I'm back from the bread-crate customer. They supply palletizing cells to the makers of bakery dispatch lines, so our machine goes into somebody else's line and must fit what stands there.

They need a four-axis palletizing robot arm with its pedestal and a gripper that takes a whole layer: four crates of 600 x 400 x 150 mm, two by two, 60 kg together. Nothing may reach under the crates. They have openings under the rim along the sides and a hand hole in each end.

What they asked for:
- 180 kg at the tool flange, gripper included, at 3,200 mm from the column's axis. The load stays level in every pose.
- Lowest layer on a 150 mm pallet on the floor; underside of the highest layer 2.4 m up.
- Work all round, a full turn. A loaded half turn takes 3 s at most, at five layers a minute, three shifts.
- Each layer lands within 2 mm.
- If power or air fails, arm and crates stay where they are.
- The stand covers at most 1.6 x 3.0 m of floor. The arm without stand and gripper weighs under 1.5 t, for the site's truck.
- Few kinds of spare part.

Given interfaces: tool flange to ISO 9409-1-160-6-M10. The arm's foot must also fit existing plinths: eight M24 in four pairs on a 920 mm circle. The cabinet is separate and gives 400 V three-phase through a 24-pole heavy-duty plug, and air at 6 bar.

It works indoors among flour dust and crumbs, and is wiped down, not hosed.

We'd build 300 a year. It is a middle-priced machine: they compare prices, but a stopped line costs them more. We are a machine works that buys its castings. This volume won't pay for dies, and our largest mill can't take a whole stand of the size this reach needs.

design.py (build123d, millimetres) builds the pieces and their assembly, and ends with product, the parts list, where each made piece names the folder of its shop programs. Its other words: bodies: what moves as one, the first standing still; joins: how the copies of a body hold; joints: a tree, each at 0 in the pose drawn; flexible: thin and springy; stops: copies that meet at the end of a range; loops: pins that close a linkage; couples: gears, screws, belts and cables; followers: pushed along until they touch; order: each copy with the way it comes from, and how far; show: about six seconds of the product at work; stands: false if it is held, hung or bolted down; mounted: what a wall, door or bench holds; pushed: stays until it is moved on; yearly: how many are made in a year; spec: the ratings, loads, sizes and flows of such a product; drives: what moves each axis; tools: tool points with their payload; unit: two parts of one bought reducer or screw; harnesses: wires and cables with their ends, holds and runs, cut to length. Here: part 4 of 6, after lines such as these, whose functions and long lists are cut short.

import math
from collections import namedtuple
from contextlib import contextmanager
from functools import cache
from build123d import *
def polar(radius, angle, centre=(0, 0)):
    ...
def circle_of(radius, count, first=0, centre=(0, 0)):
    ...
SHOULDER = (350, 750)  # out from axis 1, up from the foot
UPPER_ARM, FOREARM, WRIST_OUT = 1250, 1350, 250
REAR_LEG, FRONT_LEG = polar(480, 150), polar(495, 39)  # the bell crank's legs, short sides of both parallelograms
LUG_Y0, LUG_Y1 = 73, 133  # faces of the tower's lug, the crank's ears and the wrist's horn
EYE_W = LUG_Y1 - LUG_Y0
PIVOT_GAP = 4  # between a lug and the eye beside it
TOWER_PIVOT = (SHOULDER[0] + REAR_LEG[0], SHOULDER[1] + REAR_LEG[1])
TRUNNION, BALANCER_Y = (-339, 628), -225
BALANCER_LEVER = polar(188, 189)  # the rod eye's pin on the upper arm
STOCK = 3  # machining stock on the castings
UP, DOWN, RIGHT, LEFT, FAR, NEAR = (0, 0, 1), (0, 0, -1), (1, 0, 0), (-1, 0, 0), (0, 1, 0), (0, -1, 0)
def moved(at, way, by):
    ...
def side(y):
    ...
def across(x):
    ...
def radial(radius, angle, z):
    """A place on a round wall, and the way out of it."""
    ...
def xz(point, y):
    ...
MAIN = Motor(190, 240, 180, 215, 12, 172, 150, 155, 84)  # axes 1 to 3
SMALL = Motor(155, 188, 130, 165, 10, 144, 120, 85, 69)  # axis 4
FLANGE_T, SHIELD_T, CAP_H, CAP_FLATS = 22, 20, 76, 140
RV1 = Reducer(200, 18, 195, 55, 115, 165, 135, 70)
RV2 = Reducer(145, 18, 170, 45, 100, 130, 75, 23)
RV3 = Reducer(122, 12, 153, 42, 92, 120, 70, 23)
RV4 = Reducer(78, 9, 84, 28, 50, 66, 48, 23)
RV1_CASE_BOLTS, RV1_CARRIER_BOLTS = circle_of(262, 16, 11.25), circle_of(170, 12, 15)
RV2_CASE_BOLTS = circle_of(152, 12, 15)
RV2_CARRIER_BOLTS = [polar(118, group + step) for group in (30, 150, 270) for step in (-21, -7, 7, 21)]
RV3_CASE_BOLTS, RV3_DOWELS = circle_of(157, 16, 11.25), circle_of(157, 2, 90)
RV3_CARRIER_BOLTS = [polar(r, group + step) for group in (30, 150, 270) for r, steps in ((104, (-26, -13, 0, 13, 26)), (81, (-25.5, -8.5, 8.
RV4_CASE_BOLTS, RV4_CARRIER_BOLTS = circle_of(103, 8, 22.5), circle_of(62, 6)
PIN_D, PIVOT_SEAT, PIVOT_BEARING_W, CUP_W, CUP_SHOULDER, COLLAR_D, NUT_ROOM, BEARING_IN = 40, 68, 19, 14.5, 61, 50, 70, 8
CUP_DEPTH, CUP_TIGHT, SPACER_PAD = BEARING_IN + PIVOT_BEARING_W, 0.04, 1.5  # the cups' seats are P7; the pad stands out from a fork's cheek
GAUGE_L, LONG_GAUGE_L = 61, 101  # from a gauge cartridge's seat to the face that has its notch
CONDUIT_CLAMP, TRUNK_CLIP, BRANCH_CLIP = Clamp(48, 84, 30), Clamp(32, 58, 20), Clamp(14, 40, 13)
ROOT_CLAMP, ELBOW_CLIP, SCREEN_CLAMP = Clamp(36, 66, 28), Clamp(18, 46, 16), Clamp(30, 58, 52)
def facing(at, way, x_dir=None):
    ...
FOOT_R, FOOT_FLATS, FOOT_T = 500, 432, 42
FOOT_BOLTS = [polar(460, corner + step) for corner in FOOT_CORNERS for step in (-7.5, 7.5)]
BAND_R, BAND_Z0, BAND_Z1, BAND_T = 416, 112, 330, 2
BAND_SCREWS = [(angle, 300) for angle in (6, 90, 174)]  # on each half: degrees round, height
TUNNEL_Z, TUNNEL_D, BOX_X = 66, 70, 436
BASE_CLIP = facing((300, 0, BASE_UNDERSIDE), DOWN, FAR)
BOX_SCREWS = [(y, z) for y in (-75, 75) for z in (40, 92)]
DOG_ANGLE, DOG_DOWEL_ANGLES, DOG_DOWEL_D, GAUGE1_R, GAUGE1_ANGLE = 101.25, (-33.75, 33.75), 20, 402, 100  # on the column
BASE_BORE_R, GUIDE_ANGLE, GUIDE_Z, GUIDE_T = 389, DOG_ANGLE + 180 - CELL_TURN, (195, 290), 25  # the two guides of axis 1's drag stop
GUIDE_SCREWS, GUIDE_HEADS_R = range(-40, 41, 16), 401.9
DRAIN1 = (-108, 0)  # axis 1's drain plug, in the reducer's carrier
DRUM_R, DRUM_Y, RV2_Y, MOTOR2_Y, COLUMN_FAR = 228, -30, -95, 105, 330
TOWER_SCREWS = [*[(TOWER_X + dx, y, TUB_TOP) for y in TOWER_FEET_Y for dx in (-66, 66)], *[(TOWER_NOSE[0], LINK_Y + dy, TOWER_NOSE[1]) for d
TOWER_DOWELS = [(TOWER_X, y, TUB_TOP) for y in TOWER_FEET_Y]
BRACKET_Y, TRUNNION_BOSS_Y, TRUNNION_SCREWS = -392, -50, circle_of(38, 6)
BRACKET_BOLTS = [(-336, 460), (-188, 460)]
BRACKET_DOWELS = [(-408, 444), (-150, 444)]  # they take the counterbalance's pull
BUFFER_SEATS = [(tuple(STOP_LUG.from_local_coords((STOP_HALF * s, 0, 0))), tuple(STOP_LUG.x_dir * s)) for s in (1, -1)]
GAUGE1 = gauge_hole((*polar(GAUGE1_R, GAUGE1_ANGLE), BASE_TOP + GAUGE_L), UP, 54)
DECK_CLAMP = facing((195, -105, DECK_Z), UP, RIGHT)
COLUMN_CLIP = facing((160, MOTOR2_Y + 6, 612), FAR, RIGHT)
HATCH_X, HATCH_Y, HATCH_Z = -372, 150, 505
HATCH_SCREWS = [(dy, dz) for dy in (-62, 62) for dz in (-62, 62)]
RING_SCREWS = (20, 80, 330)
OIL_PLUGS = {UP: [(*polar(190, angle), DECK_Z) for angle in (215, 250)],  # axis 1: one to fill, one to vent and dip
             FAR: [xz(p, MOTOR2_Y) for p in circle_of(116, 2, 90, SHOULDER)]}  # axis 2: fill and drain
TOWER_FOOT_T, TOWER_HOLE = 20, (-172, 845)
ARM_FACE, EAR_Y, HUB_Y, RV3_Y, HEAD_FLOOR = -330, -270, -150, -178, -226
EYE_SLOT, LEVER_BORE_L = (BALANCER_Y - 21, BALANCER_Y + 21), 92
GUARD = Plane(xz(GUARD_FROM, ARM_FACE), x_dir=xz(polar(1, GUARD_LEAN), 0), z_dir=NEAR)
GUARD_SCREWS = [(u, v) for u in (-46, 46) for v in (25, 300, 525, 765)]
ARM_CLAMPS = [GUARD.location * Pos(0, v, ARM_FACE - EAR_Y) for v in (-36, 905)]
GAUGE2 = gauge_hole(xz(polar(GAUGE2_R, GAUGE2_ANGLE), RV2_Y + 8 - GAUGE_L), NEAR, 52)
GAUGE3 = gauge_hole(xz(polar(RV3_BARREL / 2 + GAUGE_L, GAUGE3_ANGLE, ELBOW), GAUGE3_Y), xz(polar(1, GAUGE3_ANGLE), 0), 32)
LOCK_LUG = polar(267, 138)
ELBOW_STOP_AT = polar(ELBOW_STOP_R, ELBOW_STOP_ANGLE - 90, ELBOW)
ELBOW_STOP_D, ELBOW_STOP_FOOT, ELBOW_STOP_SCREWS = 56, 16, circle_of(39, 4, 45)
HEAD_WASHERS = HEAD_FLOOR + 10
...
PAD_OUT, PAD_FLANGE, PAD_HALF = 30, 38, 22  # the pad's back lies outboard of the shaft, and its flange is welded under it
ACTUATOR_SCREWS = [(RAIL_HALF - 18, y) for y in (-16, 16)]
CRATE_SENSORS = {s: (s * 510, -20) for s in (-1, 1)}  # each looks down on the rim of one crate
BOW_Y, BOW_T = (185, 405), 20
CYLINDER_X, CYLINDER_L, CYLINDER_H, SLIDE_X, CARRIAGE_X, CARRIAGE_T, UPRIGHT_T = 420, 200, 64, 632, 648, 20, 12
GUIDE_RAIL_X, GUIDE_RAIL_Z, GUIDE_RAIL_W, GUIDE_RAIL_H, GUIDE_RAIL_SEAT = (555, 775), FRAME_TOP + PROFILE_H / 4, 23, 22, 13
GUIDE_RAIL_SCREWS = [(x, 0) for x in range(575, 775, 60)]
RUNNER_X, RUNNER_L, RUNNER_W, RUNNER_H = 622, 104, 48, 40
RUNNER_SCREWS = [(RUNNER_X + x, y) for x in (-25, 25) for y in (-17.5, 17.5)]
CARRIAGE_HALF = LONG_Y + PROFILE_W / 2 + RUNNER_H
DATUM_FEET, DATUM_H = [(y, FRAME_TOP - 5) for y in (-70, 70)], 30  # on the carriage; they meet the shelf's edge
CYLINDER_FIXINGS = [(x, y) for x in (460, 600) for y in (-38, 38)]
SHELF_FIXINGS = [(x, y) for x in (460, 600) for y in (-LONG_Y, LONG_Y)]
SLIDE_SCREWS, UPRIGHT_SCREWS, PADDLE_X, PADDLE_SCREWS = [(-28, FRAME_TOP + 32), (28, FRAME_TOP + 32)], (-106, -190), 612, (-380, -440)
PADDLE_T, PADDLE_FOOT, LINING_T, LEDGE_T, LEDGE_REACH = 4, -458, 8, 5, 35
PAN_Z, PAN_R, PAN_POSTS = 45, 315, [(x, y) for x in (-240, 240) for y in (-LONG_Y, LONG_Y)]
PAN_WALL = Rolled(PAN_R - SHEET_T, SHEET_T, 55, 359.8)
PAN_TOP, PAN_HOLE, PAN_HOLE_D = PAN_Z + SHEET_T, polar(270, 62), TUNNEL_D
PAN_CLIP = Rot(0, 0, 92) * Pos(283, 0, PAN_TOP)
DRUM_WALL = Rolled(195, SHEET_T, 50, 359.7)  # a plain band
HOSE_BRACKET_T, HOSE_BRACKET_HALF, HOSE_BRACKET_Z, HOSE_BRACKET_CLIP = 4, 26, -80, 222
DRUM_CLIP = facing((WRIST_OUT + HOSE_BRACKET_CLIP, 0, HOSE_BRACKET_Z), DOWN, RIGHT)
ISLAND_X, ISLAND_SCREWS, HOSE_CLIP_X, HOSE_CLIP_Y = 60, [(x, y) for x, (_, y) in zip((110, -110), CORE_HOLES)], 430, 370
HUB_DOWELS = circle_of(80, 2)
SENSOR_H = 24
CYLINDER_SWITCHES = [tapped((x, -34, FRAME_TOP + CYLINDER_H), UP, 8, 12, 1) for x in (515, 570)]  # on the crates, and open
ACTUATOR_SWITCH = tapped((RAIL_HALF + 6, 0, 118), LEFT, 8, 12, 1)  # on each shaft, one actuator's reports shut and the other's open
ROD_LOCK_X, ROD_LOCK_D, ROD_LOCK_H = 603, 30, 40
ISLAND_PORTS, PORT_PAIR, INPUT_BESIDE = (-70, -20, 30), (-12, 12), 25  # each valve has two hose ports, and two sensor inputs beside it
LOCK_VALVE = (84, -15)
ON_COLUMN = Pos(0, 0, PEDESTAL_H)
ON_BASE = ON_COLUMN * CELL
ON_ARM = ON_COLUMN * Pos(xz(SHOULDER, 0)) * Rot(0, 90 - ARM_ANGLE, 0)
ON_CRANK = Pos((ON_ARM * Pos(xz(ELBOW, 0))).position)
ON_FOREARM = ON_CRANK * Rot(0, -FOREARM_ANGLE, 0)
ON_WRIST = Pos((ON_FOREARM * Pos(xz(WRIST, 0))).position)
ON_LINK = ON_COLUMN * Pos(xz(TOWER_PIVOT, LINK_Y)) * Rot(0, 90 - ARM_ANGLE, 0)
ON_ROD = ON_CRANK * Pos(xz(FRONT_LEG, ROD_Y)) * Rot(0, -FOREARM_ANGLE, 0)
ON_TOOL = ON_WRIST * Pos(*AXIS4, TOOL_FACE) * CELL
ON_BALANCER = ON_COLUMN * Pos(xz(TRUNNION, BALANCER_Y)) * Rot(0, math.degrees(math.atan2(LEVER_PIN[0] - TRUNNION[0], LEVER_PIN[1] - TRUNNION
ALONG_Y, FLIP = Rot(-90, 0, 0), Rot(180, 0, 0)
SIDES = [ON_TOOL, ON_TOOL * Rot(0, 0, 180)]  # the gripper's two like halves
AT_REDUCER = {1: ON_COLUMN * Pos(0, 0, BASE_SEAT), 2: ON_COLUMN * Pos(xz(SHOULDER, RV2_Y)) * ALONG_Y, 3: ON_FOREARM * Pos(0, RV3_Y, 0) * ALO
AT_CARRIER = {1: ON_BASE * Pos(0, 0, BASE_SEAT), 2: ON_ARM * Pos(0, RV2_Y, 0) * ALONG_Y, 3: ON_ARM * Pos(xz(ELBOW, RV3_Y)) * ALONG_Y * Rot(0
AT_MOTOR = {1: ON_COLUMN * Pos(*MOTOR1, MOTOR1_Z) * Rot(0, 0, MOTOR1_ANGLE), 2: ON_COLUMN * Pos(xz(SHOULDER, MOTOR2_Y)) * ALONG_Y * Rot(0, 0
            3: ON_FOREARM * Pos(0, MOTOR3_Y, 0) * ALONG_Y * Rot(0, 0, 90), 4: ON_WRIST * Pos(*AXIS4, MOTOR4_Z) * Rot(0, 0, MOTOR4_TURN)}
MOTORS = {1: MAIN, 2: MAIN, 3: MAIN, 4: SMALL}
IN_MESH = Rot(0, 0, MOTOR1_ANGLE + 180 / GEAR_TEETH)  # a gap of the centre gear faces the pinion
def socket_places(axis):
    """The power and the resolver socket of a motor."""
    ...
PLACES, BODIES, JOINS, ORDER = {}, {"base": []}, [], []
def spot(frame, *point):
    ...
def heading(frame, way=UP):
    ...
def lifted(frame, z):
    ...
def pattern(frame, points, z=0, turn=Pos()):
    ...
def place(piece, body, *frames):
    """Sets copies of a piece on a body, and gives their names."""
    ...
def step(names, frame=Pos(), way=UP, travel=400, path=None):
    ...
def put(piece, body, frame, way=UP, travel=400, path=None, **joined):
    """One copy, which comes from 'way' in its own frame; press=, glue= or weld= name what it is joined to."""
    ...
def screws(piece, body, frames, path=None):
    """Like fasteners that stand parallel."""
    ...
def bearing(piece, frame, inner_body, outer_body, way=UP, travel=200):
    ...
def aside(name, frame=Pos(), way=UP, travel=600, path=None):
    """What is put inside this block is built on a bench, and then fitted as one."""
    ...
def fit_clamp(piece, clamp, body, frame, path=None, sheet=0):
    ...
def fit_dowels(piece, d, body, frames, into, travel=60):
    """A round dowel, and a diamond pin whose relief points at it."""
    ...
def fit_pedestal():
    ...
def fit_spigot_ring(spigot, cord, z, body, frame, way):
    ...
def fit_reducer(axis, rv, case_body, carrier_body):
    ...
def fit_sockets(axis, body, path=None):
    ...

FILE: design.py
def fit_motor(axis, body):
    motor, at, rotor = MOTORS[axis], AT_MOTOR[axis], f"rotor {axis}"
    size, brake_name = ("Main", "Brake") if motor is MAIN else ("Wrist", "Wrist brake")
    rear = FLANGE_T + motor.length
    back = lifted(at, rear + SHIELD_T)
    with aside(f"motor {axis}", at):
        flange = put(f"{size} motor flange", body, at)
        front = bearing("Front bearing", lifted(at, FLANGE_T + REGISTER - FRONT_BEARING[2]), rotor, body)
        shaft = put(f"{size} motor shaft", rotor, at, press=front[0])  # a sleeve in the seal's empty bore backs the inner ring
        put(f"{size} rotor", rotor, lifted(at, STATOR_Z), press=shaft)  # rotor, brake hub and gear are shrunk on warm
        put("Motor seal", body, lifted(at, SHAFT_SEAL[2] - 3) * FLIP, DOWN, press=flange)  # its lip points to the gear's oil
        put("Key", rotor, lifted(at, KEY_Z), RIGHT, press=shaft)
        if axis == 1:  # the gear goes on while the shaft's rear shoulder is free for the anvil
            put("Pinion", rotor, at, DOWN, press=shaft)
        else:
            put(f"Reducer {axis} input", rotor, Location(AT_REDUCER[axis].position, at.orientation), DOWN, press=shaft)
        with aside(f"stator {axis}", at):
            housing = put(f"{size} motor housing", body, lifted(at, FLANGE_T))
            put(f"{size} stator", body, lifted(at, STATOR_Z) * Rot(0, 0, 15), glue=housing)  # a gap between two coils faces the power socket
        screws("Screw M4x8", body, [lifted(at, FLANGE_T + LUG_T) * Pos(earth_seat(motor))])
        tail = bearing("Rear bearing", lifted(at, rear - REGISTER), rotor, body)
        put("Wave spring", body, lifted(at, rear - REGISTER + REAR_BEARING[2]), travel=120)
        put(f"{size} motor shield", body, lifted(at, rear))
        JOINS.extend([[front[1], flange, "press"], [tail[0], shaft, "press"]])
        screws(f"Tie screw M6x{motor.length + 25}", body, pattern(back, tie_screws(motor), -7))
        brake = place(f"{brake_name} magnet", body, back) + place(f"{brake_name} disc", rotor, back)
        step(brake, at)
        screws("Screw M5x55", body, pattern(back, BRAKE_SCREWS, BRAKE_H))
        resolver = place("Resolver stator", body, lifted(back, BRAKE_H)) + place("Resolver rotor", rotor, lifted(back, BRAKE_H + 2))
        step(resolver, at)
        JOINS.extend([[brake[1], shaft, "press"], [resolver[1], shaft, "press"]])
        screws("Screw M3x8", body, pattern(back, RESOLVER_SCREWS, BRAKE_H + 3))
        put("Motor cap", body, back)
        screws("Screw M5x60", body, pattern(back, CAP_SCREWS, CAP_H - 28))
        if motor is MAIN:
            fit_sockets(axis, body)
        fit_spigot_ring(motor.spigot, 2, -GROOVE_WIDTH[2] / 2, body, at, DOWN)
    screws("Screw M12x40" if motor is MAIN else "Screw M10x35", body, pattern(at, flange_screws(motor), FLANGE_T))


def fit_eye(frame, pivot, eye, eye_body, pin_body):
    """Bearings and seals go into an eye from both sides, back to back, before it meets its lug."""
    for end in (lifted(frame, pivot.width) * FLIP, frame):
        if end is frame:
            put("Distance ring" if pivot is WRIST_PIVOT else "Short distance ring", pin_body, lifted(frame, CUP_DEPTH), DOWN, 90)
        JOINS.append([bearing("Pivot bearing", lifted(end, BEARING_IN), pin_body, eye_body, DOWN, 90)[1], eye, "press"])
        put("Pivot seal", eye_body, lifted(end, 0.5), DOWN, 30, press=eye)


def fit_pin(frame, pivot, piece, lug, body):
    put(piece, body, frame, UP, pivot.head - pivot.nut + 20)
    put("Hard washer M30", body, lifted(frame, pivot.nut - NUT_WASHER[2]), DOWN, 40)
    put("Locknut", body, lifted(frame, pivot.nut - NUT_WASHER[2] - LOCKNUT_H), DOWN, 40)
    put("Pivot cap", body, lifted(frame, pivot.outside), DOWN, 30, press=lug)


def fit_spacer(frame, body):
    put("Pivot spacer", body, lifted(frame, -PIVOT_GAP), DOWN, 30)


AT_TOWER = ON_COLUMN * Pos(xz(TOWER_PIVOT, LUG_Y0)) * ALONG_Y
AT_REAR_EAR = ON_CRANK * Pos(xz(REAR_LEG, LUG_Y0)) * ALONG_Y
AT_ROD_EYES = [ON_ROD * Pos(x, -EYE_W / 2, 0) * ALONG_Y for x in (0, FOREARM)]
AT_TIP = ON_WRIST * Pos(0, -TIP_HALF, 0) * ALONG_Y
HOLDS, HOSE_CLIPS = {}, {}


AT_GUIDES = [ON_BASE * Pos(0, 0, z) * Rot(0, 0, GUIDE_ANGLE) for z in GUIDE_Z]


def fit_cartridge(body, frame, hole, piece="Gauge cartridge"):
    put(piece, body, frame * facing(hole.at, hole.way), travel=LONG_GAUGE_L + 4)


def fit_case_bolts():
    """They are tightened once the cable tube has centred the gearing in its seat. Three of them also hold the stop dog."""
    dog = lifted(AT_REDUCER[1], RV1_FLANGE[0] - DOG_T) * Rot(0, 0, DOG_ANGLE)
    with aside("stop dog", way=DOWN):
        name = put("Stop dog", "column", dog)
        fit_dowels("Dog dowel", DOG_DOWEL_D, "column", pattern(dog, DOG_DOWELS, DOG_T - 20), name)
    screws("Screw M16x140", "column", pattern(dog, DOG_BOLTS, 0, FLIP))
    others = [p for p in RV1_CASE_BOLTS if Vector(p).get_angle(Vector(polar(1, DOG_ANGLE))) > 30]
    screws("Screw M16x75", "column", pattern(AT_REDUCER[1], others, RV1_FLANGE[0], FLIP))
    for at, way in DAMPER_SEATS:
        put("Crash damper", "column", dog * facing(at, way), travel=60)


def fit_base():
    with aside("base", way=DOWN):
        put("Base", "base", ON_BASE)
        for at in AT_GUIDES:
            put("Drag guide", "base", at, travel=200)
            for angle in GUIDE_SCREWS:
                screws("Screw M12x30", "base", [at * facing(*radial(GUIDE_HEADS_R, angle, GUIDE_T / 2))])
            if at is AT_GUIDES[0]:
                put("Drag pin", "drag pin", at * Pos(DRAG_R, 0, GUIDE_T))
    screws("Screw M16x55", "base", pattern(AT_CARRIER[1], RV1_CARRIER_BOLTS, -26, FLIP))
    screws("Oil plug", "base", pattern(AT_CARRIER[1], [DRAIN1], 0, FLIP))


def fit_axis_1():
    gear_at = lifted(AT_REDUCER[1], SUN_TOP) * IN_MESH
    with aside("foot", travel=300):  # built upside down on the column
        column = put("Column", "column", ON_COLUMN)
        with aside("gearing 1", way=DOWN):
            fit_reducer(1, RV1, "column", "base")
            with aside("centre gear"):
                gear = put("Centre gear", "centre gear", gear_at)
                rings = bearing("Centre bearing", lifted(gear_at, 1), "column", "centre gear", DOWN)
                JOINS.append([rings[1], gear, "press"])
                tube = put("Cable tube", "column", lifted(ON_COLUMN, TUBE_Z), DOWN, press=rings[0])  # a sleeve in the gear's bore backs the inner ring
            screws("Screw M8x25", "centre gear", pattern(gear_at, SUN_SCREWS, GEAR_W - 10))
        JOINS.append([tube, column, "press"])  # the ram bears on the tube's end and carries the reducer, so the bearing stays free of load
        fit_case_bolts()
        put("Tube seal", "base", lifted(AT_CARRIER[1], 2), DOWN, press="Reducer 1 carrier-1")
        put("Grommet", "column", lifted(ON_COLUMN, TUBE_Z), DOWN, press="Cable tube-1")
        put("Tube ring", "column", lifted(ON_COLUMN, TUBE_RING_Z), path=[(0, 0, 12), (0, 130, 0), (0, 0, 600)], snap="Cable tube-1")
        put("Grommet", "column", lifted(ON_COLUMN, TUBE_TOP) * FLIP, path=[(0, 0, -30), (0, -130, 0), (0, 0, -600)], press="Cable tube-1")
        fit_base()
        HOLDS["base"] = fit_clamp("Root clamp", ROOT_CLAMP, "base", ON_BASE * BASE_CLIP)
    for pair in zip(FOOT_BOLTS[::2], FOOT_BOLTS[1::2]):
        for piece, z in (("Washer M24", FOOT_T), ("Bolt M24x70", FOOT_T + 4)):
            screws(piece, "base", pattern(ON_BASE, pair, z), [(0, 0, 130), (*pair[0], 0)])
    for way, plugs in OIL_PLUGS.items():
        screws("Oil plug", "column", [ON_COLUMN * facing(p, way, RIGHT) for p in plugs])
    HOLDS["column"] = fit_clamp("Root clamp", ROOT_CLAMP, "column", ON_COLUMN * COLUMN_CLIP, [(0, 60, 0), (90, 0, 90), (0, 300, 0)])
    HOLDS["deck"] = fit_clamp("Conduit clamp", CONDUIT_CLAMP, "column", ON_COLUMN * DECK_CLAMP)
    fit_cartridge("column", ON_COLUMN, GAUGE1)
    fit_motor(1, "column")
    fit_dowels("Dowel", 10, "column", [ON_COLUMN * Pos(moved(p, DOWN, 11)) for p in TOWER_DOWELS], column, 40)
    with aside("tower"):  # to change motor 1 it is unbolted and swung aside on the rear link
        fit_eye(AT_TOWER, LINK_PIVOT, put("Link tower", "column", ON_COLUMN), "column", "rear link")
        fit_spacer(AT_TOWER, "rear link")
    screws("Screw M12x40", "column", [ON_COLUMN * Pos(moved(p, UP, TOWER_FOOT_T)) for p in TOWER_SCREWS])


def fit_axis_2():
    put("Shoulder ring", "column", ON_COLUMN * facing(xz(SHOULDER, RING_Y), NEAR, xz(polar(1, RING_SEAM), 0)))
    for angle in RING_SCREWS:
        screws("Button screw M6x12", "column", [ON_COLUMN * facing(xz(polar(SHOULDER_RING.radius + SHOULDER_RING.thickness, angle, SHOULDER), -42), xz(polar(1, angle), 0))])
    for at, way in BUFFER_SEATS:
        put("Buffer", "column", ON_COLUMN * facing(at, way), travel=60)
    with aside("upper arm", way=NEAR):
        put("Upper arm", "upper arm", ON_ARM)
        for bore in RV2_RINGS:
            put(f"O-ring {bore}x2", "upper arm", lifted(AT_CARRIER[2], 0.75))
        fit_reducer(2, RV2, "column", "upper arm")
        put(f"O-ring {RV2_RINGS[1]}x2", "column", lifted(AT_REDUCER[2], RV2.length - 0.75))
        screws("Screw M16x160", "upper arm", pattern(AT_CARRIER[2], RV2_CARRIER_BOLTS, RV2.back))
        for frame in pattern(ON_ARM * RIBBED_FACE.location, ARM_PRINTS, CELL_DEPTH, FLIP):
            put("Cell plug", "upper arm", frame, travel=80, press="Upper arm-1")
        stop = ON_ARM * facing(xz(ELBOW_STOP_AT, RV3_Y), FAR, RIGHT)
        put("Elbow stop", "upper arm", stop, travel=60)
        screws("Screw M12x40", "upper arm", pattern(stop, ELBOW_STOP_SCREWS, ELBOW_STOP_FOOT))
        for hole in (GAUGE2, GAUGE3):
            fit_cartridge("upper arm", ON_ARM, hole)
        lock = ON_ARM * facing(xz(LOCK_LUG, HUB_Y + 2), NEAR)  # takes the transport strut
        screws("Washer M20", "upper arm", [lock])
        screws("Bolt M20x35", "upper arm", [lifted(lock, 3)])
    put("Pressure ring", "column", lifted(AT_REDUCER[2], MOTOR2_Y - RV2_Y))
    screws("Screw M16x60", "column", pattern(AT_REDUCER[2], RV2_CASE_BOLTS, MOTOR2_Y + PRESSURE_RING_T - RV2_Y))
    fit_motor(2, "column")


def fit_axis_3():
    hub_at, crank_at = ON_FOREARM * ALONG_Y, ON_CRANK * ALONG_Y
    with aside("forearm", way=FAR):
        forearm = put("Forearm", "forearm", ON_FOREARM)
        for frame in pattern(hub_at, RV3_DOWELS, 22 - FOREARM_HALF, FLIP * Rot(0, 0, 90)):  # the spigot centres the case, so both are relieved toward it
            put("Elbow dowel", "forearm", frame, travel=60, press=forearm)
        hub = put("Elbow hub", "forearm", hub_at)
        for end, way in ((-1, DOWN), (1, UP)):
            fit_spigot_ring(*HUB_RINGS[end], "forearm", hub_at, way)
        for hole in HUB_PLUGS:
            screws("Elbow oil plug", "forearm", [hub_at * facing(moved(hole.at, hole.way, -0.5), hole.way)])
        fit_reducer(3, RV3, "forearm", "upper arm")
        screws("Painted screw M12x160", "forearm", pattern(AT_REDUCER[3], RV3_CASE_BOLTS, RV3_FLANGE[0], FLIP))
        for at in (ON_FOREARM * frame for frame in AT_BUFFER_BLOCKS):
            fit_dowels("Buffer dowel", 16, "forearm", pattern(at, BUFFER_DOWELS, -22), forearm)
            put("Buffer block", "forearm", at, travel=60)
            screws("Screw M16x100", "forearm", pattern(at, BUFFER_SCREWS, BUFFER_BLOCK[2]))
            put("Buffer", "forearm", at * facing(*BUFFER_BLOCK_JIG[0][:2]), travel=30)
        put("Core plug", "forearm", ON_FOREARM * AT_CORE_PRINT, travel=40, press=forearm)
        chafe = ON_FOREARM * side(-FOREARM_HALF - STOCK).location
        put("Chafe plate", "forearm", chafe, travel=60)
        screws("Button screw M6x12", "forearm", pattern(chafe, CHAFE_SCREWS, SHEET_T))
        fit_eye(AT_TIP, WRIST_PIVOT, forearm, "forearm", "wrist")
        fit_spacer(AT_TIP, "wrist")
    for piece, y in (("Hard washer M10", HEAD_WASHERS), ("Painted screw M10x60", HEAD_WASHERS - 2)):
        screws(piece, "upper arm", pattern(AT_CARRIER[3], RV3_CARRIER_BOLTS, y - RV3_Y, FLIP))
    with aside("bell crank", way=FAR):
        crank = put("Bell crank", "bell crank", ON_CRANK)
        for z in (LUG_Y0 + CRANK_BEARING_W, LUG_Y0):
            inner, outer = bearing("Crank bearing", lifted(crank_at, z), "forearm", "bell crank", DOWN)
            JOINS.extend([[inner, hub, "press"], [outer, crank, "press"]])
        put("Crank ring", "bell crank", lifted(crank_at, LUG_Y0 - CRANK_RING_T), DOWN)
        screws("Button screw M6x16", "bell crank", pattern(crank_at, CRANK_RING_SCREWS, LUG_Y0 - CRANK_RING_T, FLIP))
        fit_eye(AT_REAR_EAR, LINK_PIVOT, crank, "bell crank", "rear link")
        fit_spacer(AT_REAR_EAR, "rear link")
    put("Motor plate", "forearm", hub_at)
    screws("Screw M8x25", "forearm", pattern(hub_at, PLATE_SCREWS, MOTOR3_Y - 14))
    fit_motor(3, "forearm")

def fit_axis_4():
    with aside("wrist", ON_FOREARM, RIGHT):
        housing = put("Wrist housing", "wrist", ON_WRIST)
        with aside("wrist drive", way=DOWN):
            fit_reducer(4, RV4, "wrist", "flange")
            put("Wrist adapter", "wrist", ON_WRIST * Pos(*AXIS4, MOTOR4_Z))
            screws("Wrist oil plug", "wrist", pattern(ON_WRIST * Pos(*AXIS4, MOTOR4_Z), ADAPTER_PLUGS))
            fit_motor(4, "wrist")
        screws("Screw M8x45", "wrist", pattern(AT_REDUCER[4], RV4_CASE_BOLTS, RV4_FLANGE[0], FLIP))
        fit_sockets(4, "wrist", [(11, 0, 0), (0, 0, 400)])
        screws("Wrist oil plug", "flange", [AT_CARRIER[4] * FLIP])
        web = ON_WRIST * Pos(*AXIS4, BOWL_FLOOR - SHEET_T)
        with aside("hose drum", way=DOWN):
            put("Drum wall", "wrist", lifted(web, -DRUM_WALL.height), DOWN, weld=put("Drum web", "wrist", web))
        screws("Button screw M6x12", "wrist", pattern(web, DRUM_SCREWS, 0, FLIP))
        fit_cartridge("wrist", ON_WRIST, GAUGE4, "Long gauge cartridge")
        with aside("hose bracket", way=RIGHT):
            put("Hose bracket", "wrist", ON_WRIST)
            HOLDS["drum"] = fit_clamp("Branch clip", BRANCH_CLIP, "wrist", ON_WRIST * DRUM_CLIP, sheet=HOSE_BRACKET_T)
        screws("Button screw M6x16", "wrist", pattern(ON_WRIST * across(HOSE_PAD_X).location, HOSE_PAD_SCREWS, HOSE_BRACKET_T), [(0, 0, 200)])
        flange = put("Tool flange", "flange", ON_TOOL, DOWN)
        screws("Screw M10x35", "flange", pattern(ON_TOOL, RV4_CARRIER_BOLTS, 11, FLIP))
        put("Diamond pin 10", "flange", ON_TOOL * Pos(*TOOL_DOWEL, 11) * FLIP, press=flange)  # relieved toward the pilot
    fit_pin(AT_TIP, WRIST_PIVOT, "Wrist pin", housing, "wrist")


def fit_levelling_links():
    link = put("Rear link", "rear link", ON_LINK, travel=200)
    ORDER[-1]["turn"] = {"at": spot(ON_LINK), "axis": FAR, "angle": -15}  # set on the tower, then swung on to the crank
    for frame in (AT_TOWER, AT_REAR_EAR):
        fit_pin(frame, LINK_PIVOT, "Link pin", link, "rear link")
    with aside("upper rod", way=FAR):
        tube = put("Upper rod", "upper rod", ON_ROD * facing((SOCKET_FROM, 0, 0), RIGHT))
        for frame, at, body in zip(AT_ROD_EYES, (ON_ROD, ON_ROD * Pos(FOREARM, 0, 0) * Rot(0, 180, 0)), ("bell crank", "wrist")):
            fit_eye(frame, ROD_PIVOT, put("Rod eye", "upper rod", at, LEFT, glue=tube), "upper rod", body)
            fit_spacer(frame, body)
    fit_pin(AT_ROD_EYES[0], ROD_PIVOT, "Rod pin", "Bell crank-1", "bell crank")
    fit_pin(AT_ROD_EYES[1], ROD_PIVOT, "Rod pin", "Wrist housing-1", "wrist")


def fit_counterbalance():
    """It goes in and comes out with the upper arm upright and the drain valve open."""
    at, body = ON_BALANCER, "balancer"
    rod_foot = BALANCER_L - EYE_SHANK - PISTON_ROD_L
    inner = ON_COLUMN * facing(xz(TRUNNION, TRUNNION_BOSS_Y), NEAR, RIGHT)
    put("Inner trunnion", "column", inner, travel=100)
    screws("Screw M8x30", "column", pattern(inner, TRUNNION_SCREWS, INNER_COLLAR - 9))
    with aside("counterbalance", path=[(0, -45, 0), (-900, 0, 0)]):
        yoke = put("Yoke", body, at)
        for way in (NEAR, FAR):
            put("Trunnion bush", body, at * facing(moved((0, 0, 0), way, YOKE_FLAT), way), press=yoke)
        put("Air chamber", body, lifted(at, -YOKE_HALF - 6) * FLIP)
        with aside("barrel", at):
            put("Barrel", body, lifted(at, BARREL_Z[0]))
            with aside("piston", at, DOWN):
                put("Piston", "piston", lifted(at, rod_foot - PISTON_L))
                put("Piston seal", "piston", lifted(at, rod_foot - PISTON_L + PISTON_GROOVE[1]))
                put("Piston rod", "piston", lifted(at, rod_foot))
        with aside("manifold", at):
            manifold = put("Manifold", body, at)
            put("Rod seal", body, lifted(at, GLAND_FLOOR) * FLIP, press=manifold)
            put("Rod bush", body, lifted(at, ROD_BUSH_Z[0]), DOWN, press=manifold)
            put("Barrel seal", body, lifted(at, BARREL_Z[1] + 1.2), DOWN)
            screws("Accumulator", body, pattern(at, ACCUMULATORS, MANIFOLD_Z[0], FLIP))
            for piece, port in PORTS.items():
                put(piece, body, at * facing(port.at, port.way))
        screws("Tie rod M12x375", body, pattern(at, CYLINDER_SCREWS, MANIFOLD_Z[1] - 4))
        screws("Nyloc nut M12", body, pattern(at, CYLINDER_SCREWS, MANIFOLD_Z[1] - 20))
        put("Front cover", body, lifted(at, YOKE_HALF) * Rot(0, 0, 90), travel=600)
        put("Rear cover", body, lifted(at, COVER_BACK), DOWN)
        put("Rod wiper", body, lifted(at, MANIFOLD_Z[1]), press=put("End plate", body, lifted(at, MANIFOLD_Z[1])))
        screws("Button screw M6x16", body, pattern(at, END_SCREWS, MANIFOLD_Z[1] + END_PLATE_T))
        put("End plate", body, lifted(at, COVER_BACK - END_PLATE_T), DOWN)
        screws("Tie rod M8x600", body, pattern(at, COVER_RODS, MANIFOLD_Z[1] + END_PLATE_T + 9.5))
        screws("Nyloc nut M8", body, pattern(at, COVER_RODS, MANIFOLD_Z[1] + END_PLATE_T))
        screws("Nyloc nut M8", body, pattern(at, COVER_RODS, COVER_BACK - END_PLATE_T, FLIP))
        eye = at * Pos(0, 0, BALANCER_L) * Rot(90, 0, 0)
        with aside("rod end", eye, FAR):
            end = put("Rod end", "piston", lifted(eye, -ROD_END_T / 2))
            JOINS.append([bearing("Eye bearing", lifted(eye, -EYE_BEARING[2] / 2), "upper arm", "piston")[1], end, "press"])
    ORDER[-1]["turn"] = {"at": spot(at), "axis": FAR, "angle": 13}  # pushed on to the inner trunnion nose down, then swung up into the arm's slot
    fit_dowels("Bracket dowel", 16, "column", [ON_COLUMN * facing(xz(p, BRACKET_Y + 24), NEAR) for p in BRACKET_DOWELS], "Column-1")
    outer = ON_COLUMN * facing(xz(TRUNNION, BRACKET_Y), FAR, UP)
    with aside("bracket", way=NEAR):
        put("Balancer bracket", "column", ON_COLUMN * side(BRACKET_Y).location)
        put("Outer trunnion", "column", outer)
        put("Trunnion nut", "column", lifted(outer, -BRACKET_T) * FLIP, travel=40)
    bolts = [ON_COLUMN * facing(xz(p, BRACKET_Y - BRACKET_T + 6), NEAR) for p in BRACKET_BOLTS]
    screws("Washer M20", "column", bolts)
    screws("Screw M20x60", "column", [lifted(frame, 3) for frame in bolts])
    head_y = EAR_Y + 3 + LEVER_BORE_L - LEVER_PIN_L
    put("Lever pin", "upper arm", ON_ARM * facing(xz(BALANCER_LEVER, head_y), FAR), DOWN)
    screws("Bolt M16x120", "upper arm", [ON_ARM * facing(xz(BALANCER_LEVER, head_y - 6), NEAR)])


ON_BOARD = ON_BASE * Pos(*BOARD_AT, BOX_Z[0] + STANDOFF_H)
ON_PANEL = ON_BASE * across(BOX_FRONT).location
EARTH_Z = BOX_Z[0] + BOX_T + 5.2  # the earth lead's ring lies between two nuts


def fit_electrics():
    with aside("connection box", ON_BASE, RIGHT):
        box = put("Connection box", "base", ON_BASE)
        for frame in pattern(ON_BOARD, BOARD_HOLES, -STANDOFF_H):
            put("Standoff", "base", frame, DOWN, press=box)
        put("Earth stud", "base", ON_BASE * Pos(*EARTH_STUD, BOX_Z[0]), DOWN, press=box)
        put("Nut M6", "base", ON_BASE * Pos(*EARTH_STUD, BOX_Z[0] + BOX_T), travel=30)
        for frame in pattern(ON_BASE, HOOD_SCREWS, BOX_Z[1] - BOX_T, FLIP):
            put("Clinch nut", "base", frame, travel=30, press=box)
        for frame in pattern(ON_PANEL * Pos(0, PLUG_Z), PLUG_SCREWS, -BOX_T, FLIP):
            put("Clinch nut M4", "base", frame, travel=30, press=box)
        HOLDS["screens"] = fit_clamp("Screen clamp", SCREEN_CLAMP, "base", ON_BASE * AT_SCREEN_CLAMP, sheet=BOX_T)
        step(place("Resolver board", "base", ON_BOARD), ON_BASE, NEAR, 200)
        screws("Screw M3x8", "base", pattern(ON_BOARD, BOARD_HOLES, BOARD_T))
        put("Motor connector", "base", ON_PANEL * Pos(0, PLUG_Z))
        screws("Screw M4x12", "base", pattern(ON_PANEL * Pos(0, PLUG_Z), PLUG_SCREWS, 5))
        put("Nyloc nut M6", "base", ON_BASE * Pos(*EARTH_STUD, EARTH_Z + 1), travel=30)
        for piece, nut, p in (("Data socket", "Panel nut M20", DATA_SOCKET), ("Valve socket", "Panel nut M16", VALVE_SOCKET), ("Air union", "Panel nut M16", AIR_UNION)):
            put(piece, "base", ON_PANEL * Pos(p))
            put(nut, "base", ON_PANEL * Pos(*p, -BOX_T) * FLIP, travel=30)
    screws("Screw M8x16", "base", pattern(ON_BASE * across(BOX_X + BOX_T).location, BOX_SCREWS), [(0, 0, 60), (0, 200, 0), (0, 0, 300)])
    put("Small grommet", "base", ON_BASE * facing((BOX_X + BOX_T, 0, TUNNEL_Z), LEFT, UP), path=[(0, 0, -60), (200, 0, 0), (0, 0, -300)], press=box)
    for name, frame in zip(("arm foot", "arm head"), ARM_CLAMPS):
        HOLDS[name] = fit_clamp("Conduit clamp", CONDUIT_CLAMP, "upper arm", ON_ARM * frame)
    HOLDS["forearm root"] = fit_clamp("Conduit clamp", CONDUIT_CLAMP, "forearm", ON_FOREARM * FOREARM_CLAMPS[0])
    for name, frame in zip(("forearm middle", "forearm tip"), FOREARM_CLAMPS[1:]):
        HOLDS[name] = fit_clamp("Trunk clip", TRUNK_CLIP, "forearm", ON_FOREARM * frame)
    HOLDS["elbow"] = fit_clamp("Elbow clip", ELBOW_CLIP, "forearm", ON_FOREARM * FOREARM_CLIP)
    HOLDS["wrist"] = fit_clamp("Branch clip", BRANCH_CLIP, "wrist", ON_WRIST * WRIST_CLIP)


def fit_covers():
    guard, hatch = ON_ARM * GUARD.location, ON_COLUMN * facing((HATCH_X, HATCH_Y, HATCH_Z), LEFT, FAR)
    put("Hose guard", "upper arm", guard)
    screws("Button screw M6x12", "upper arm", pattern(guard, GUARD_SCREWS, SHEET_T))
    put("Hatch", "column", hatch)
    screws("Button screw M6x12", "column", pattern(hatch, HATCH_SCREWS, SHEET_T))
    with aside("box hood", ON_BASE, RIGHT):
        hood = put("Box hood", "base", ON_BASE)
        inside = BOX_HALF - 2 + HOOD_GAP
        for y, way in ((inside, UP), (GASKET_T - inside, DOWN)):
            put("Box gasket", "base", ON_BASE * side(y).location, way, 100, glue=hood)
    screws("Button screw M5x8", "base", pattern(ON_BASE, HOOD_SCREWS, BOX_Z[1] + SHEET_T))
    for half in (ON_BASE, ON_BASE * Rot(0, 0, 180)):
        put("Band half", "base", lifted(half, BAND_Z0), FAR, 600)
        for angle, z in BAND_SCREWS:
            screws("Button screw M6x12", "base", [half * facing(*radial(BAND_R + BAND_T, angle, z))])


AT_ISLANDS = [half * facing((ISLAND_X, -LONG_Y - PROFILE_W / 2, FRAME_TOP + PROFILE_H / 2), NEAR, RIGHT) for half in SIDES]
AT_HOOK_SHAFTS = [half * Pos(0, -HOOK_Y, HOOK_Z) for half in SIDES]


def fit_hooks(at, body):
    put("Hook rail", "flange", lifted(at, BLOCK_H), DOWN)
    screws("Crate sensor", "flange", pattern(at, CRATE_SENSORS.values(), BLOCK_H + RAIL_T))
    for x in CROSS_X[::3]:
        put("Bearing half", "flange", at * across(x - 10).location, NEAR)
    with aside(body, at, DOWN):  # TIG-welded in a jig
        shaft = put("Hook shaft", body, at)
        for x in sorted(HOOKS_X, key=abs):
            put("Hook", body, at * facing((x + HOOK_T / 2, 0, 0), LEFT, NEAR), UP if x < 0 else DOWN, 700, weld=shaft)
        for x in PADS_X:
            put("Crate pad", body, at * facing((x, -PAD_OUT, 0), FAR, LEFT), NEAR, weld=shaft)
    for x in CROSS_X[::3]:
        put("Bearing half", "flange", at * FLIP * across(x - 10).location, FAR)
    seats = pattern(at, [(x, y) for x in CROSS_X[::3] for y in BLOCK_SCREWS], -BLOCK_H, FLIP)
    screws("Wide washer M6", "flange", seats)
    screws("Screw M6x65", "flange", [lifted(seat, 1.6) for seat in seats])
    for end in (at, at * Rot(0, 0, 180)):
        actuator = place("Hook actuator", "flange", end) + place("Actuator hub", body, end)
        step(actuator, end, RIGHT, 200)
        screws("Screw M6x20", "flange", pattern(end, ACTUATOR_SCREWS, BLOCK_H + RAIL_T + 12))
        screws("Limit switch", "flange", [end * facing(ACTUATOR_SWITCH.at, ACTUATOR_SWITCH.way)])


def fit_side_clamp(half, body):
    with aside(f"{body} drive", half, DOWN):
        put("Cylinder shelf", "flange", lifted(half, FRAME_TOP - 10))
        step(place("Clamp cylinder", "flange", half) + place("Clamp slide", body, half), half)
        screws("Screw M8x20", "flange", pattern(half, CYLINDER_FIXINGS, FRAME_TOP - 10, FLIP))
        screws("Cylinder switch", "flange", [half * Pos(hole.at) for hole in CYLINDER_SWITCHES])
    screws("Screw M8x25", "flange", pattern(half, SHELF_FIXINGS, FRAME_TOP - 10, FLIP))
    carriage = half * across(CARRIAGE_X).location
    with aside(f"{body} carriage", carriage):
        put("Clamp carriage", body, carriage)
        if half is SIDES[0]:
            screws("Datum foot", body, pattern(carriage, DATUM_FEET, 0, FLIP))
    screws("Screw M10x35", body, pattern(carriage, SLIDE_SCREWS, CARRIAGE_T))
    for s, y in ((-1, -CARRIAGE_HALF), (1, CARRIAGE_HALF + UPRIGHT_T)):
        rail = half * facing((0, s * (CARRIAGE_HALF - RUNNER_H), GUIDE_RAIL_Z), (0, s, 0), RIGHT)
        step(place("Slot nut", "flange", *pattern(rail, GUIDE_RAIL_SCREWS, -4)), rail, RIGHT, 250)
        put("Guide rail", "flange", rail, travel=60)
        screws("Screw M6x22", "flange", pattern(rail, GUIDE_RAIL_SCREWS, GUIDE_RAIL_SEAT))
        put("Runner block", body, rail, RIGHT, 250)
        put("Clamp upright", body, half * side(y).location, RIGHT)
        screws("Screw M10x30", body, [half * facing((CARRIAGE_X + CARRIAGE_T / 2, s * (CARRIAGE_HALF + UPRIGHT_T), z), (0, s, 0)) for z in UPRIGHT_SCREWS])
        screws("Screw M6x20", body, pattern(rail, RUNNER_SCREWS, RUNNER_H + UPRIGHT_T))
    with aside(f"{body} paddle", way=DOWN):
        paddle = put("Paddle", body, half * across(PADDLE_X - PADDLE_T).location)
        for y in (-CRATE_SIDE / 2, CRATE_SIDE / 2):
            put("Paddle ledge", body, half * Pos(0, y, CRATE_EDGE_Z - LEDGE_T), LEFT, weld=paddle)
    put("Paddle lining", body, half * across(PADDLE_X - PADDLE_T - LINING_T).location, DOWN, glue=paddle)
    screws("Button screw M6x16", body, [half * facing((PADDLE_X - PADDLE_T, s * (CARRIAGE_HALF + UPRIGHT_T / 2), z), LEFT, DOWN) for z in PADDLE_SCREWS for s in (-1, 1)],
           [(0, 0, 100), (300, 0, 0)])


def fit_gripper():
    body, middle = "flange", FRAME_TOP - PROFILE_H / 2
    with aside("gripper", way=DOWN, travel=300):
        plate = put("Gripper plate", body, lifted(ON_TOOL, FRAME_TOP))
        fit_dowels("Dowel", 10, body, pattern(ON_TOOL, HUB_DOWELS, -GRIPPER_HUB_H - 9), plate, 40)
        for x in CROSS_X[1:3]:
            put("Cross profile", body, ON_TOOL * facing((x, 0, middle), NEAR, RIGHT), NEAR)
        screws("Screw M8x30", body, pattern(ON_TOOL, PLATE_FIXINGS, -GRIPPER_HUB_H))
        for half in SIDES:
            put("Long profile", body, half * facing((0, -LONG_Y, middle + PROFILE_H), RIGHT, FAR), FAR)
        for x in CROSS_X[::3]:
            put("Cross profile", body, ON_TOOL * facing((x, 0, middle), NEAR, RIGHT), NEAR)
        screws("Screw M8x100", body, pattern(ON_TOOL, [(x, y) for x in CROSS_X for y in (-LONG_Y, LONG_Y)], FRAME_TOP + PROFILE_H))
        for k, half in enumerate(SIDES):
            beam = half * facing((0, -CROSS_HALF, middle), NEAR, RIGHT)
            put("Perforated beam", body, beam)
            screws("Screw M10x25", body, pattern(beam, [(x, y) for x in CROSS_X for _, y in CORE_HOLES], 8))
            step(place("Slot nut", body, *pattern(AT_ISLANDS[k], ISLAND_SCREWS, -4)), AT_ISLANDS[k], LEFT, 800)
            put("Valve island", body, AT_ISLANDS[k], travel=100)
            screws("Screw M6x20", body, pattern(AT_ISLANDS[k], ISLAND_SCREWS, 10))
            for x in CROSS_X[::3]:
                HOSE_CLIPS[k + 1, x] = fit_clamp("Branch clip", BRANCH_CLIP, body, half * facing((x, -HOSE_CLIP_Y, FRAME_TOP), UP, FAR))
            HOSE_CLIPS[k + 1, HOSE_CLIP_X] = fit_clamp("Branch clip", BRANCH_CLIP, body, half * Pos(HOSE_CLIP_X, -LONG_Y, FRAME_TOP + PROFILE_H))
            for x in CROSS_X[1:3]:
                put("Hose bow", body, half * facing((x + BOW_T / 2, 0, FRAME_TOP), LEFT, NEAR), FAR)
                for piece, z in (("Washer M8", 12), ("Screw M8x25", 13.6)):
                    screws(piece, body, pattern(half, [(x, -y) for y in BOW_Y], FRAME_TOP + z))
            fit_hooks(AT_HOOK_SHAFTS[k], f"hooks {k + 1}")
        for k, half in enumerate(SIDES, 1):
            fit_side_clamp(half, f"clamp {k}")
        put("Gripper hub", body, ON_TOOL)
        screws("Pan post", body, pattern(ON_TOOL, PAN_POSTS, FRAME_TOP + PROFILE_H))
        with aside("hose pan"):
            put("Pan wall", body, lifted(ON_TOOL, PAN_TOP), weld=put("Pan floor", body, lifted(ON_TOOL, PAN_Z)))
            put("Small grommet", body, ON_TOOL * Pos(*PAN_HOLE, PAN_TOP) * FLIP, DOWN, 40, press="Pan floor-1")
            HOLDS["pan"] = fit_clamp("Branch clip", BRANCH_CLIP, body, ON_TOOL * PAN_CLIP, sheet=SHEET_T)
        screws("Screw M8x45", body, pattern(ON_TOOL, PAN_POSTS, PAN_TOP))
    screws("Screw M10x90", body, pattern(ON_TOOL, TOOL_SCREWS, FRAME_TOP, FLIP))


for stage in (fit_pedestal, fit_axis_1, fit_axis_2, fit_axis_3, fit_axis_4, fit_levelling_links, fit_counterbalance, fit_electrics, fit_gripper, fit_covers):
    stage()


# ---------------------------------------------------------------- cable set and hoses
# The cabinet, with the fuses, drivers, brake outputs, contactors and the stop circuit of the cell's fence, stands apart. Its cables end at the connection box:
#   400 V three-phase from four drivers, motor connector: 16.5 A (52 A peak) to motors 1 to 3, 5 A (16 A peak) to motor 4, each in a jacketed, screened servo cable
#   24 V, 1.2 A at most for each brake, motor connector: a pair in the same cable to that motor's power socket, and from there through the shield
#   earth, motor connector: one core to a screw in each motor's housing, and a lead to the box's own stud; the box is screwed to the base on bare faces
#   screens: those of the servo cables end in the plugs' shells and, bared, in the box's screen clamp; those of the paired resolver cables go by pin 9 to two of the board's standoffs
#   24 V, 0.3 A and RS-422, data socket: the resolver board, which has a 500 mA fuse, makes 5 V and 12 V, and excites and reads each resolver and thermistor through that motor's signal cable
#   24 V, 0.7 A and CAN, valve socket: through the loop in the hose pan to both valve islands, which report their switches, crate sensors and air pressure
#   air at 6 bar, air union: the same way to both valve islands, and from these to the hook actuators and clamp cylinders
# The set is laid untwisted with axis 1 in the middle of its range. 590 of it lie along that axis, 314 degrees a metre at either end: its cables have wrapped screens, and bear 360
POWER_NETS = {"U": "black", "V": "brown", "PE": "green-yellow", "BRAKE_P": "white", "BRAKE_N": "blue", "W": "grey"}  # pins 1 to 6 of the M23 power insert; 3 is its leading earth contact
RESOLVER_NETS = {"EXC_P": "white", "EXC_N": "brown", "SIN_P": "green", "SIN_N": "yellow", "COS_P": "grey", "COS_N": "pink", "TEMP": "red", "GND": "blue", "SCREEN": "clear"}
POWER_PINS, SIGNAL_PINS = {"winding": (1, 2, 6), "earth": (3,), "brake": (4, 5)}, {"resolver": (1, 2, 3, 4, 5, 6), "thermistor": (7, 8)}
DATA_NETS = {"+24V": "red", "GND": "black", "TX_P": "green", "TX_N": "yellow", "RX_P": "grey", "RX_N": "white"}
VALVE_NETS = {"CAN_SCREEN": "clear", "VALVE_24V": "red", "VALVE_0V": "black", "CAN_H": "white", "CAN_L": "blue"}  # pins 1 to 5 of M12, CiA 303-1
SENSOR_PINS = {"1": ("VALVE_24V", "brown"), "3": ("VALVE_0V", "blue"), "4": ("INPUT", "black")}  # M8, IEC 61076-2-104
RESOLVER_JACKS = [(x, 40) for x in (-40.5, -13.5, 13.5, 40.5)]
LAST_BEFORE_WIRING = "Screw M10x90-1"


def lead(frame, *points):
    return [spot(frame, *p) for p in points]


def plug(on, by, frame, at, out, **more):
    return {"on": on, "by": by, "at": spot(frame, *at), "out": heading(frame, out), **more}


def breakout(body, frame, at, along):
    return {"body": body, "at": spot(frame, *at), "along": heading(frame, along)}


def valve_cable(start, end):
    return {"kind": "2x2x0.34 screened robot cable", "d": 5.7, "from": start, "to": end, "cores": [[net, str(k), str(k), colour, 0 if "SCREEN" in net else 0.7] for k, (net, colour) in enumerate(VALVE_NETS.items(), 1)]}

def hose(start, end, d=8):
    return {"kind": f"blue PU hose {d}x{d - 2}", "d": d, "from": start, "to": end}


def axis_net(net, axis):
    return net if net in ("PE", "GND", "SCREEN") else f"{net}{axis}"


def power_amps(net, axis):
    phase, brake = (16.5, 1.2) if MOTORS[axis] is MAIN else (5, 0.9)
    return {"PE": 0, "BRAKE_P": brake, "BRAKE_N": brake}.get(net, phase)


def servo_cable(axis):
    area, d = (4, 13.5) if MOTORS[axis] is MAIN else (0.75, 8.5)
    cores = [[axis_net(net, axis), str(6 * axis - 6 + k), str(k), f"{colour} {0.75 if 'BRAKE' in net else area} mm2", power_amps(net, axis)] for k, (net, colour) in enumerate(POWER_NETS.items(), 1)]
    return {"kind": f"6x{area} screened robot cable 600 V, PUR", "d": d, "from": "X30", "to": f"XM{axis}", "cores": cores}


def resolver_cable(axis):
    cores = [[axis_net(net, axis), str(k), str(k), colour, 0.03] for k, (net, colour) in enumerate(RESOLVER_NETS.items(), 1)]
    return {"kind": "4x2x0.14 screened robot cable", "d": 5.2, "from": f"J{axis}", "to": f"XP{axis}", "cores": cores}


def pan_loop():
    """Three quarters of a turn round the drum and 150 degrees back along the wall: the U-turn travels 0.6 of the axis's angle, and has cable left at both ends."""
    drum, wall, floor = DRUM_WALL.radius + 12, PAN_WALL.radius - 12, TOOL_FACE + PAN_TOP + 16
    turn = [polar((wall - drum) / 2, angle, polar((wall + drum) / 2, 270)) for angle in (45, 0, -45)]
    points = [*[(*polar(drum, angle), floor + max(0, 90 - angle) * 0.6) for angle in range(30, 271, 30)], *[(*p, floor) for p in turn], *[(*polar(wall, angle), floor) for angle in range(270, 149, -20)]]
    return lead(ON_WRIST * Pos(AXIS4), *points)


def cable_set():
    ends = {"X30": plug("Connection box-1", "heavy-duty 24", ON_PANEL, (0, PLUG_Z, 0), DOWN, drawn="Motor connector-1", amps=25, mm2=4, fitted_in_place=True),
            "valves": plug("Connection box-1", "M12 5", ON_PANEL, (*VALVE_SOCKET, -12), DOWN, drawn="Valve socket-1", fitted_in_place=True),
            "air": plug("Air union-1", "fitting", ON_PANEL, (*AIR_UNION, -12), DOWN),
            "bus": plug("Valve island-2", "M12 5", AT_ISLANDS[1], (-100, -12, 30), LEFT),
            "supply": plug("Valve island-2", "fitting", AT_ISLANDS[1], (-100, 14, 30), LEFT)}
    for axis in MOTORS:
        ends[f"J{axis}"] = {"board": "Resolver board-1", "ref": f"J{axis}", "keyed": "axis number on a sleeve"}
        for name, socket, by, frame in zip(("XM", "XP"), ("Power socket", "Resolver socket"), ("M23 6", "M23 12"), socket_places(axis)):
            ends[f"{name}{axis}"] = plug(f"{socket}-{axis}", by, frame, (SOCKET_MOUTH, 0, SOCKET_H), RIGHT, keyed="axis number on a sleeve")
        ends[f"XM{axis}"].update(amps=28, mm2=4)
    holds = {**HOLDS, "box": breakout("base", ON_BASE, (BOX_X + 20, 0, TUNNEL_Z), RIGHT), "bowl": breakout("wrist", ON_WRIST, (60, -160, -40), RIGHT),
             "drop": breakout("flange", ON_TOOL, (*PAN_HOLE, PAN_Z - 10), DOWN)}
    runs = [
        ["X30", 81, "screens", 83, "box"], ["valves", 202, "box"], ["air", 232, "box"], *[[f"J{axis}", length, "box"] for axis, length in zip(MOTORS, (145, 155, 170, 190))],
        {"via": ["box", 162, "base", 1280, *lead(ON_BASE, (120, 0, 62), (25, 0, 100)), *lead(ON_COLUMN, (0, 0, 200), (0, 0, 420), (4, 10, 600), (10, 22, 690), (50, 70, 775), (120, 128, 745)), "column"], "cover": "braid"},
        *[[hold, length, f"XM{axis}"] for axis, (hold, length) in enumerate((("column", 370), ("column", 295), ("elbow", 375), ("bowl", 170)), 1)],
        ["column", 330, "XP1"], ["column", 320, "XP2"], ["elbow", 455, "XP3"], ["bowl", 255, *lead(ON_WRIST, (135, -175, 65)), "XP4"],
        {"via": ["column", 370, *lead(ON_COLUMN, (180, 90, 470), (195, -10, 446)), "deck"], "cover": "braid"},
        {"via": ["deck", 730, *lead(ON_COLUMN, (205, -240, 445), (290, -335, 500), (405, -325, 680)), "arm foot", 941, "arm head", 680, *lead(ON_CRANK, (35, -305, -45), (135, -300, -15), (200, -230, -55)), "forearm root"], "cover": "conduit 36"},
        {"via": ["forearm root", 445, *lead(ON_FOREARM, (440, -75, 10), (400, 0, -62), (365, 66, -30)), "elbow"], "cover": "braid"},
        {"via": ["forearm root", 188, "forearm middle", 553, "forearm tip", 430, *lead(ON_WRIST, (-70, -135, 40)), "bowl"], "cover": "conduit 23"},
        {"via": ["bowl", 220, "wrist", 320, *lead(ON_WRIST, (410, -140, -70)), "drum", 2005, *pan_loop(), "pan", 175, *lead(ON_TOOL, (*polar(272, 70), PAN_TOP + 30)), "drop"], "cover": "braid"},
        ["drop", 120, "bus"], ["drop", 130, "supply"]]
    return {"name": "Cable set", "after": LAST_BEFORE_WIRING, "ends": ends, "holds": holds, "runs": runs,
            "cables": [*map(servo_cable, MOTORS), *map(resolver_cable, MOTORS), valve_cable("valves", "bus"), hose("air", "supply")]}


def data_lead():
    ends = {"X31": plug("Connection box-1", "M23 12", ON_PANEL, (*DATA_SOCKET, -12), DOWN, drawn="Data socket-1"), "J5": {"board": "Resolver board-1", "ref": "J5"}}
    return {"name": "Data lead", "after": LAST_BEFORE_WIRING, "ends": ends, "runs": [{"via": ["X31", 160, "J5"], "cover": "twisted"}],
            "wires": [[net, f"X31.{k}", f"J5.{k}", f"AWG24 {colour}", 0.3] for k, (net, colour) in enumerate(DATA_NETS.items(), 1)]}


def earth_lead():
    ends = {"plug": plug("Motor connector-1", "ferrule", ON_PANEL, (44, PLUG_Z, 0), DOWN),
            "stud": plug("Earth stud-1", "ring M6", ON_BASE, (*EARTH_STUD, EARTH_Z), NEAR, row=UP)}
    return {"name": "Earth lead", "after": "Screw M4x12-1", "ends": ends, "runs": [["plug", 140, "stud"]], "wires": [["PE", "plug.1", "stud.1", "4 mm2 green-yellow"]]}


def socket_pins(piece, frame, x, z, places, pins):
    """Some pins at the back of a socket's insert."""
    u, v, _ = sum((Vector(places[pin - 1]) for pin in pins), Vector()) / len(pins)
    return plug(piece, "solder", frame, (x, u, z + v), LEFT, pins={str(pin): spot(frame, x, places[pin - 1][0], z + places[pin - 1][1]) for pin in pins})


def motor_leads(axis):
    """Winding, earth and brake go to the power socket, resolver and thermistor to the other; the leads of brake and thermistor pass the shield's hole.
    They are drawn out through each socket's shell and soldered to its insert, which is then clipped in."""
    motor, at = MOTORS[axis], AT_MOTOR[axis]
    size, brake, number, phase = ("Main", "Brake", axis, "2.5 mm2") if motor is MAIN else ("Wrist", "Wrist brake", 1, "0.75 mm2")
    stator, rear, wall = f"{size} stator-{number}", FLANGE_T + motor.length, motor.bore / 2
    back = rear + SHIELD_T
    ends = {"winding": plug(stator, "lead", at, (*polar(wall - 5, 60), rear - 25), Vector(*polar(1, -30), 1).normalized(), row=heading(at, (*polar(1, 60), 0))),
            "earth": plug(f"{size} motor housing-{number}", "ring M4", lifted(at, FLANGE_T), earth_seat(motor), (*polar(-1, EARTH_ANGLE), 0), row=heading(at), after=f"Screw M4x8-{axis}"),
            "brake": plug(f"{brake} magnet-{number}", "lead", at, (LEAD_R - 6, 2.2, back + 12), RIGHT, row=heading(at)),
            "resolver": plug(f"Resolver stator-{axis}", "lead", at, *radial(26, 60, back + BRAKE_H + 14), row=heading(at)),
            "thermistor": plug(stator, "lead", at, (LEAD_R - 4, -2.2, rear - 25), UP, row=heading(at, RIGHT)),
            **{f"{part} pins": socket_pins(f"Power socket-{axis}", at, motor.flats / 2 - 10, rear - POWER_BELOW, circle_of(4, 6), pins) for part, pins in POWER_PINS.items()},
            **{f"{part} pins": socket_pins(f"Resolver socket-{axis}", at, CAP_FLATS / 2 - 10, back + SIGNAL_Z, circle_of(4, 8, -22.5), pins) for part, pins in SIGNAL_PINS.items()}}
    ways = {"winding": [110 if motor is MAIN else 90, *lead(at, (*polar(wall - 4, 35), rear - 8))], "earth": [70], "brake": [90, *lead(at, (LEAD_R, 2.2, rear))],
            "resolver": [100], "thermistor": [120, *lead(at, (LEAD_R, -2.2, rear), (LEAD_R, -2.2, back + BRAKE_H))]}
    wires = []
    for nets, groups in ((POWER_NETS, POWER_PINS), (RESOLVER_NETS, SIGNAL_PINS)):
        for part, pins in groups.items():
            for k, pin in enumerate(pins, 1):
                net, colour = list(nets.items())[pin - 1]
                area, amps = ("AWG24" if part == "brake" else phase, power_amps(net, axis)) if nets is POWER_NETS else ("AWG26", 0.03)
                wires.append([axis_net(net, axis), f"{part}.{k}", f"{part} pins.{pin}", f"{area} {colour} PTFE 600 V", amps])
    return {"name": f"Motor leads {axis}", "after": f"Resolver stator-{axis}", "ends": ends, "runs": [[part, *way, f"{part} pins"] for part, way in ways.items()], "wires": wires}


def island_link():
    ends = {f"{name} {k}": plug(f"Valve island-{k}", by, island, (x, -30, 25), NEAR) for k, island in enumerate(AT_ISLANDS, 1) for name, by, x in (("bus", "M12 5", -85), ("air", "fitting", -35))}
    runs = [["bus 2", 420, *lead(ON_TOOL, (0, 0, -150)), "bus 1"], ["air 2", 425, *lead(ON_TOOL, (0, 0, -118)), "air 1"]]
    return {"name": "Island link", "ends": ends, "runs": runs, "cables": [valve_cable("bus 2", "bus 1"), hose("air 2", "air 1")]}


def drive_lines(name, k, valve, cylinder, ports, sensors, holds, lengths):
    """Two hoses from one valve to both ends of a cylinder, and two sensor cables back to the inputs beside that valve."""
    island, at, x = f"Valve island-{k}", AT_ISLANDS[k - 1], ISLAND_PORTS[valve]
    ends = {}
    for n, y, port, sensor in zip("AB", PORT_PAIR, ports, sensors):
        piece, number = sensor.split("-")
        ends |= {f"valve {n}": plug(island, "fitting", at, (x, y, 56), UP), f"input {n}": plug(island, "M8 3", at, (x + INPUT_BESIDE, y, 44), UP, keyed="number on a sleeve"),
                 f"port {n}": plug(cylinder, "fitting", SIDES[k - 1], *port), f"sensor {n}": plug(sensor, "M8 3", PLACES[piece][int(number) - 1], (0, 0, SENSOR_H), UP, keyed="number on a sleeve")}
    first, last = list(holds)[0], list(holds)[-1]
    legs = [*[(f"{end} {n}", first) for end in ("valve", "input") for n in "AB"], *[(last, f"{end} {n}") for end in ("port", "sensor") for n in "AB"], (first, last)]
    cables = [{"kind": "3x0.14 cable", "from": f"input {n}", "to": f"sensor {n}",
               "cores": [[f"{net}_{k}{valve}{n}" if net == "INPUT" else net, pin, pin, colour, 0.03] for pin, (net, colour) in SENSOR_PINS.items()]} for n in "AB"]
    return {"name": f"{name} {k}", "ends": ends, "holds": holds, "runs": [[a, length, b] for (a, b), length in zip(legs, lengths)], "cables": [*[hose(f"valve {n}", f"port {n}", 6) for n in "AB"], *cables]}


def hook_lines(name, k, s, lengths):
    """They are tied to the bow on their way to the actuator at that end."""
    half, far = SIDES[k - 1], s > 0
    ports = [((s * (RAIL_HALF + x), -HOOK_Y, HOOK_Z + z), (-s, 0, 0)) for x, z in ((6, 85), (2, 161))]
    tie = {"tie": f"Hose bow-{2 * k - 1 + far}", "at": spot(half, s * CROSS_X[2], -280, FRAME_TOP + 63), "along": heading(half, Vector(s, -1, -0.2).normalized())}
    return drive_lines(name, k, int(far), f"Hook actuator-{2 * k - far}", ports, [f"Limit switch-{2 * k - far}", f"Crate sensor-{2 * k - 1 + far}"],
                       {"bow": tie, "clip": HOSE_CLIPS[k, s * CROSS_X[3]]}, lengths)


def clamp_lines(k):
    """A third, thinner hose frees the rod lock."""
    top, cylinder = FRAME_TOP + CYLINDER_H, f"Clamp cylinder-{k}"
    lines = drive_lines("Clamp lines", k, 2, cylinder, [((x, 0, top), UP) for x in (480, 572)], [f"Cylinder switch-{2 * k - n}" for n in (1, 0)],
                        {"clip": HOSE_CLIPS[k, HOSE_CLIP_X]}, (460, 450, 435, 420, 165, 240, 155, 205))
    lines["ends"] |= {"lock valve": plug(f"Valve island-{k}", "fitting", AT_ISLANDS[k - 1], (*LOCK_VALVE, 56), UP), "lock": plug(cylinder, "fitting", SIDES[k - 1], (ROD_LOCK_X, 0, top + ROD_LOCK_H), UP)}
    lines["runs"] += [["lock valve", 400, "clip"], ["clip", 265, "lock"]]
    lines["cables"].append(hose("lock valve", "lock", 4))
    return lines


def gripper_lines(k):
    return [clamp_lines(k),
            hook_lines("Near hook lines", k, -1, (235, 230, 255, 250, 260, 255, 200, 185, 200)),
            hook_lines("Far hook lines", k, 1, (200, 200, 170, 165, 260, 255, 200, 185, 200))]


HARNESSES = [*map(motor_leads, MOTORS), cable_set(), data_lead(), earth_lead(), island_link(), *gripper_lines(1), *gripper_lines(2)]

# ---------------------------------------------------------------- materials, finishes, bought units
A356, ALU, EXTRUDED, IRON, POM, STAINLESS = "aluminium A356", "aluminium 6061-T6", "aluminium 6063-T6", "ductile iron", "acetal (POM)", "stainless steel 304"
S235, S355, DC01, C45, CRMO = "mild steel S235", "structural steel S355", "steel DC01", "steel C45", "alloy steel 42CrMo4"
ORANGE, RED, BLACK, CARBON = "#f26a1b paint", "#c00d1c paint", "#161618 paint", "#34363b paint"
STEEL, BLACKENED, ZINC, BRIGHT, RUBBER = "steel", "blackened steel", "zinc steel", "aluminium", "black rubber"
MAIN_KIT = "frameless AC servo motor 150 mm, 400 V, 24 N m at 16.5 A, 75 N m peak, 4000 rpm"  # 88 V per 1000 rpm: 347 V at the top speed of axis 3
SMALL_KIT = "frameless AC servo motor 120 mm, 400 V, 7 N m at 5 A, 22 N m peak, 4500 rpm"
MOTOR_TORQUES = {MAIN: (24, 75), SMALL: (7, 22)}  # N m, rated and peak
REDUCER_TORQUES = {1: (4900, 12250), 2: (7000, 17500), 3: (4900, 12250), 4: (780, 1960)}
RATIOS, EFFICIENCY = {1: 37.34, 2: 203.5, 3: 249, 4: 81}, 0.85
REDUCER1 = "hollow cycloidal reducer RV-500C, 37.34:1, 4900 N m, with main bearings"
REDUCER2 = "cycloidal reducer RV-700N, 203.5:1, 7000 N m, with main bearings"
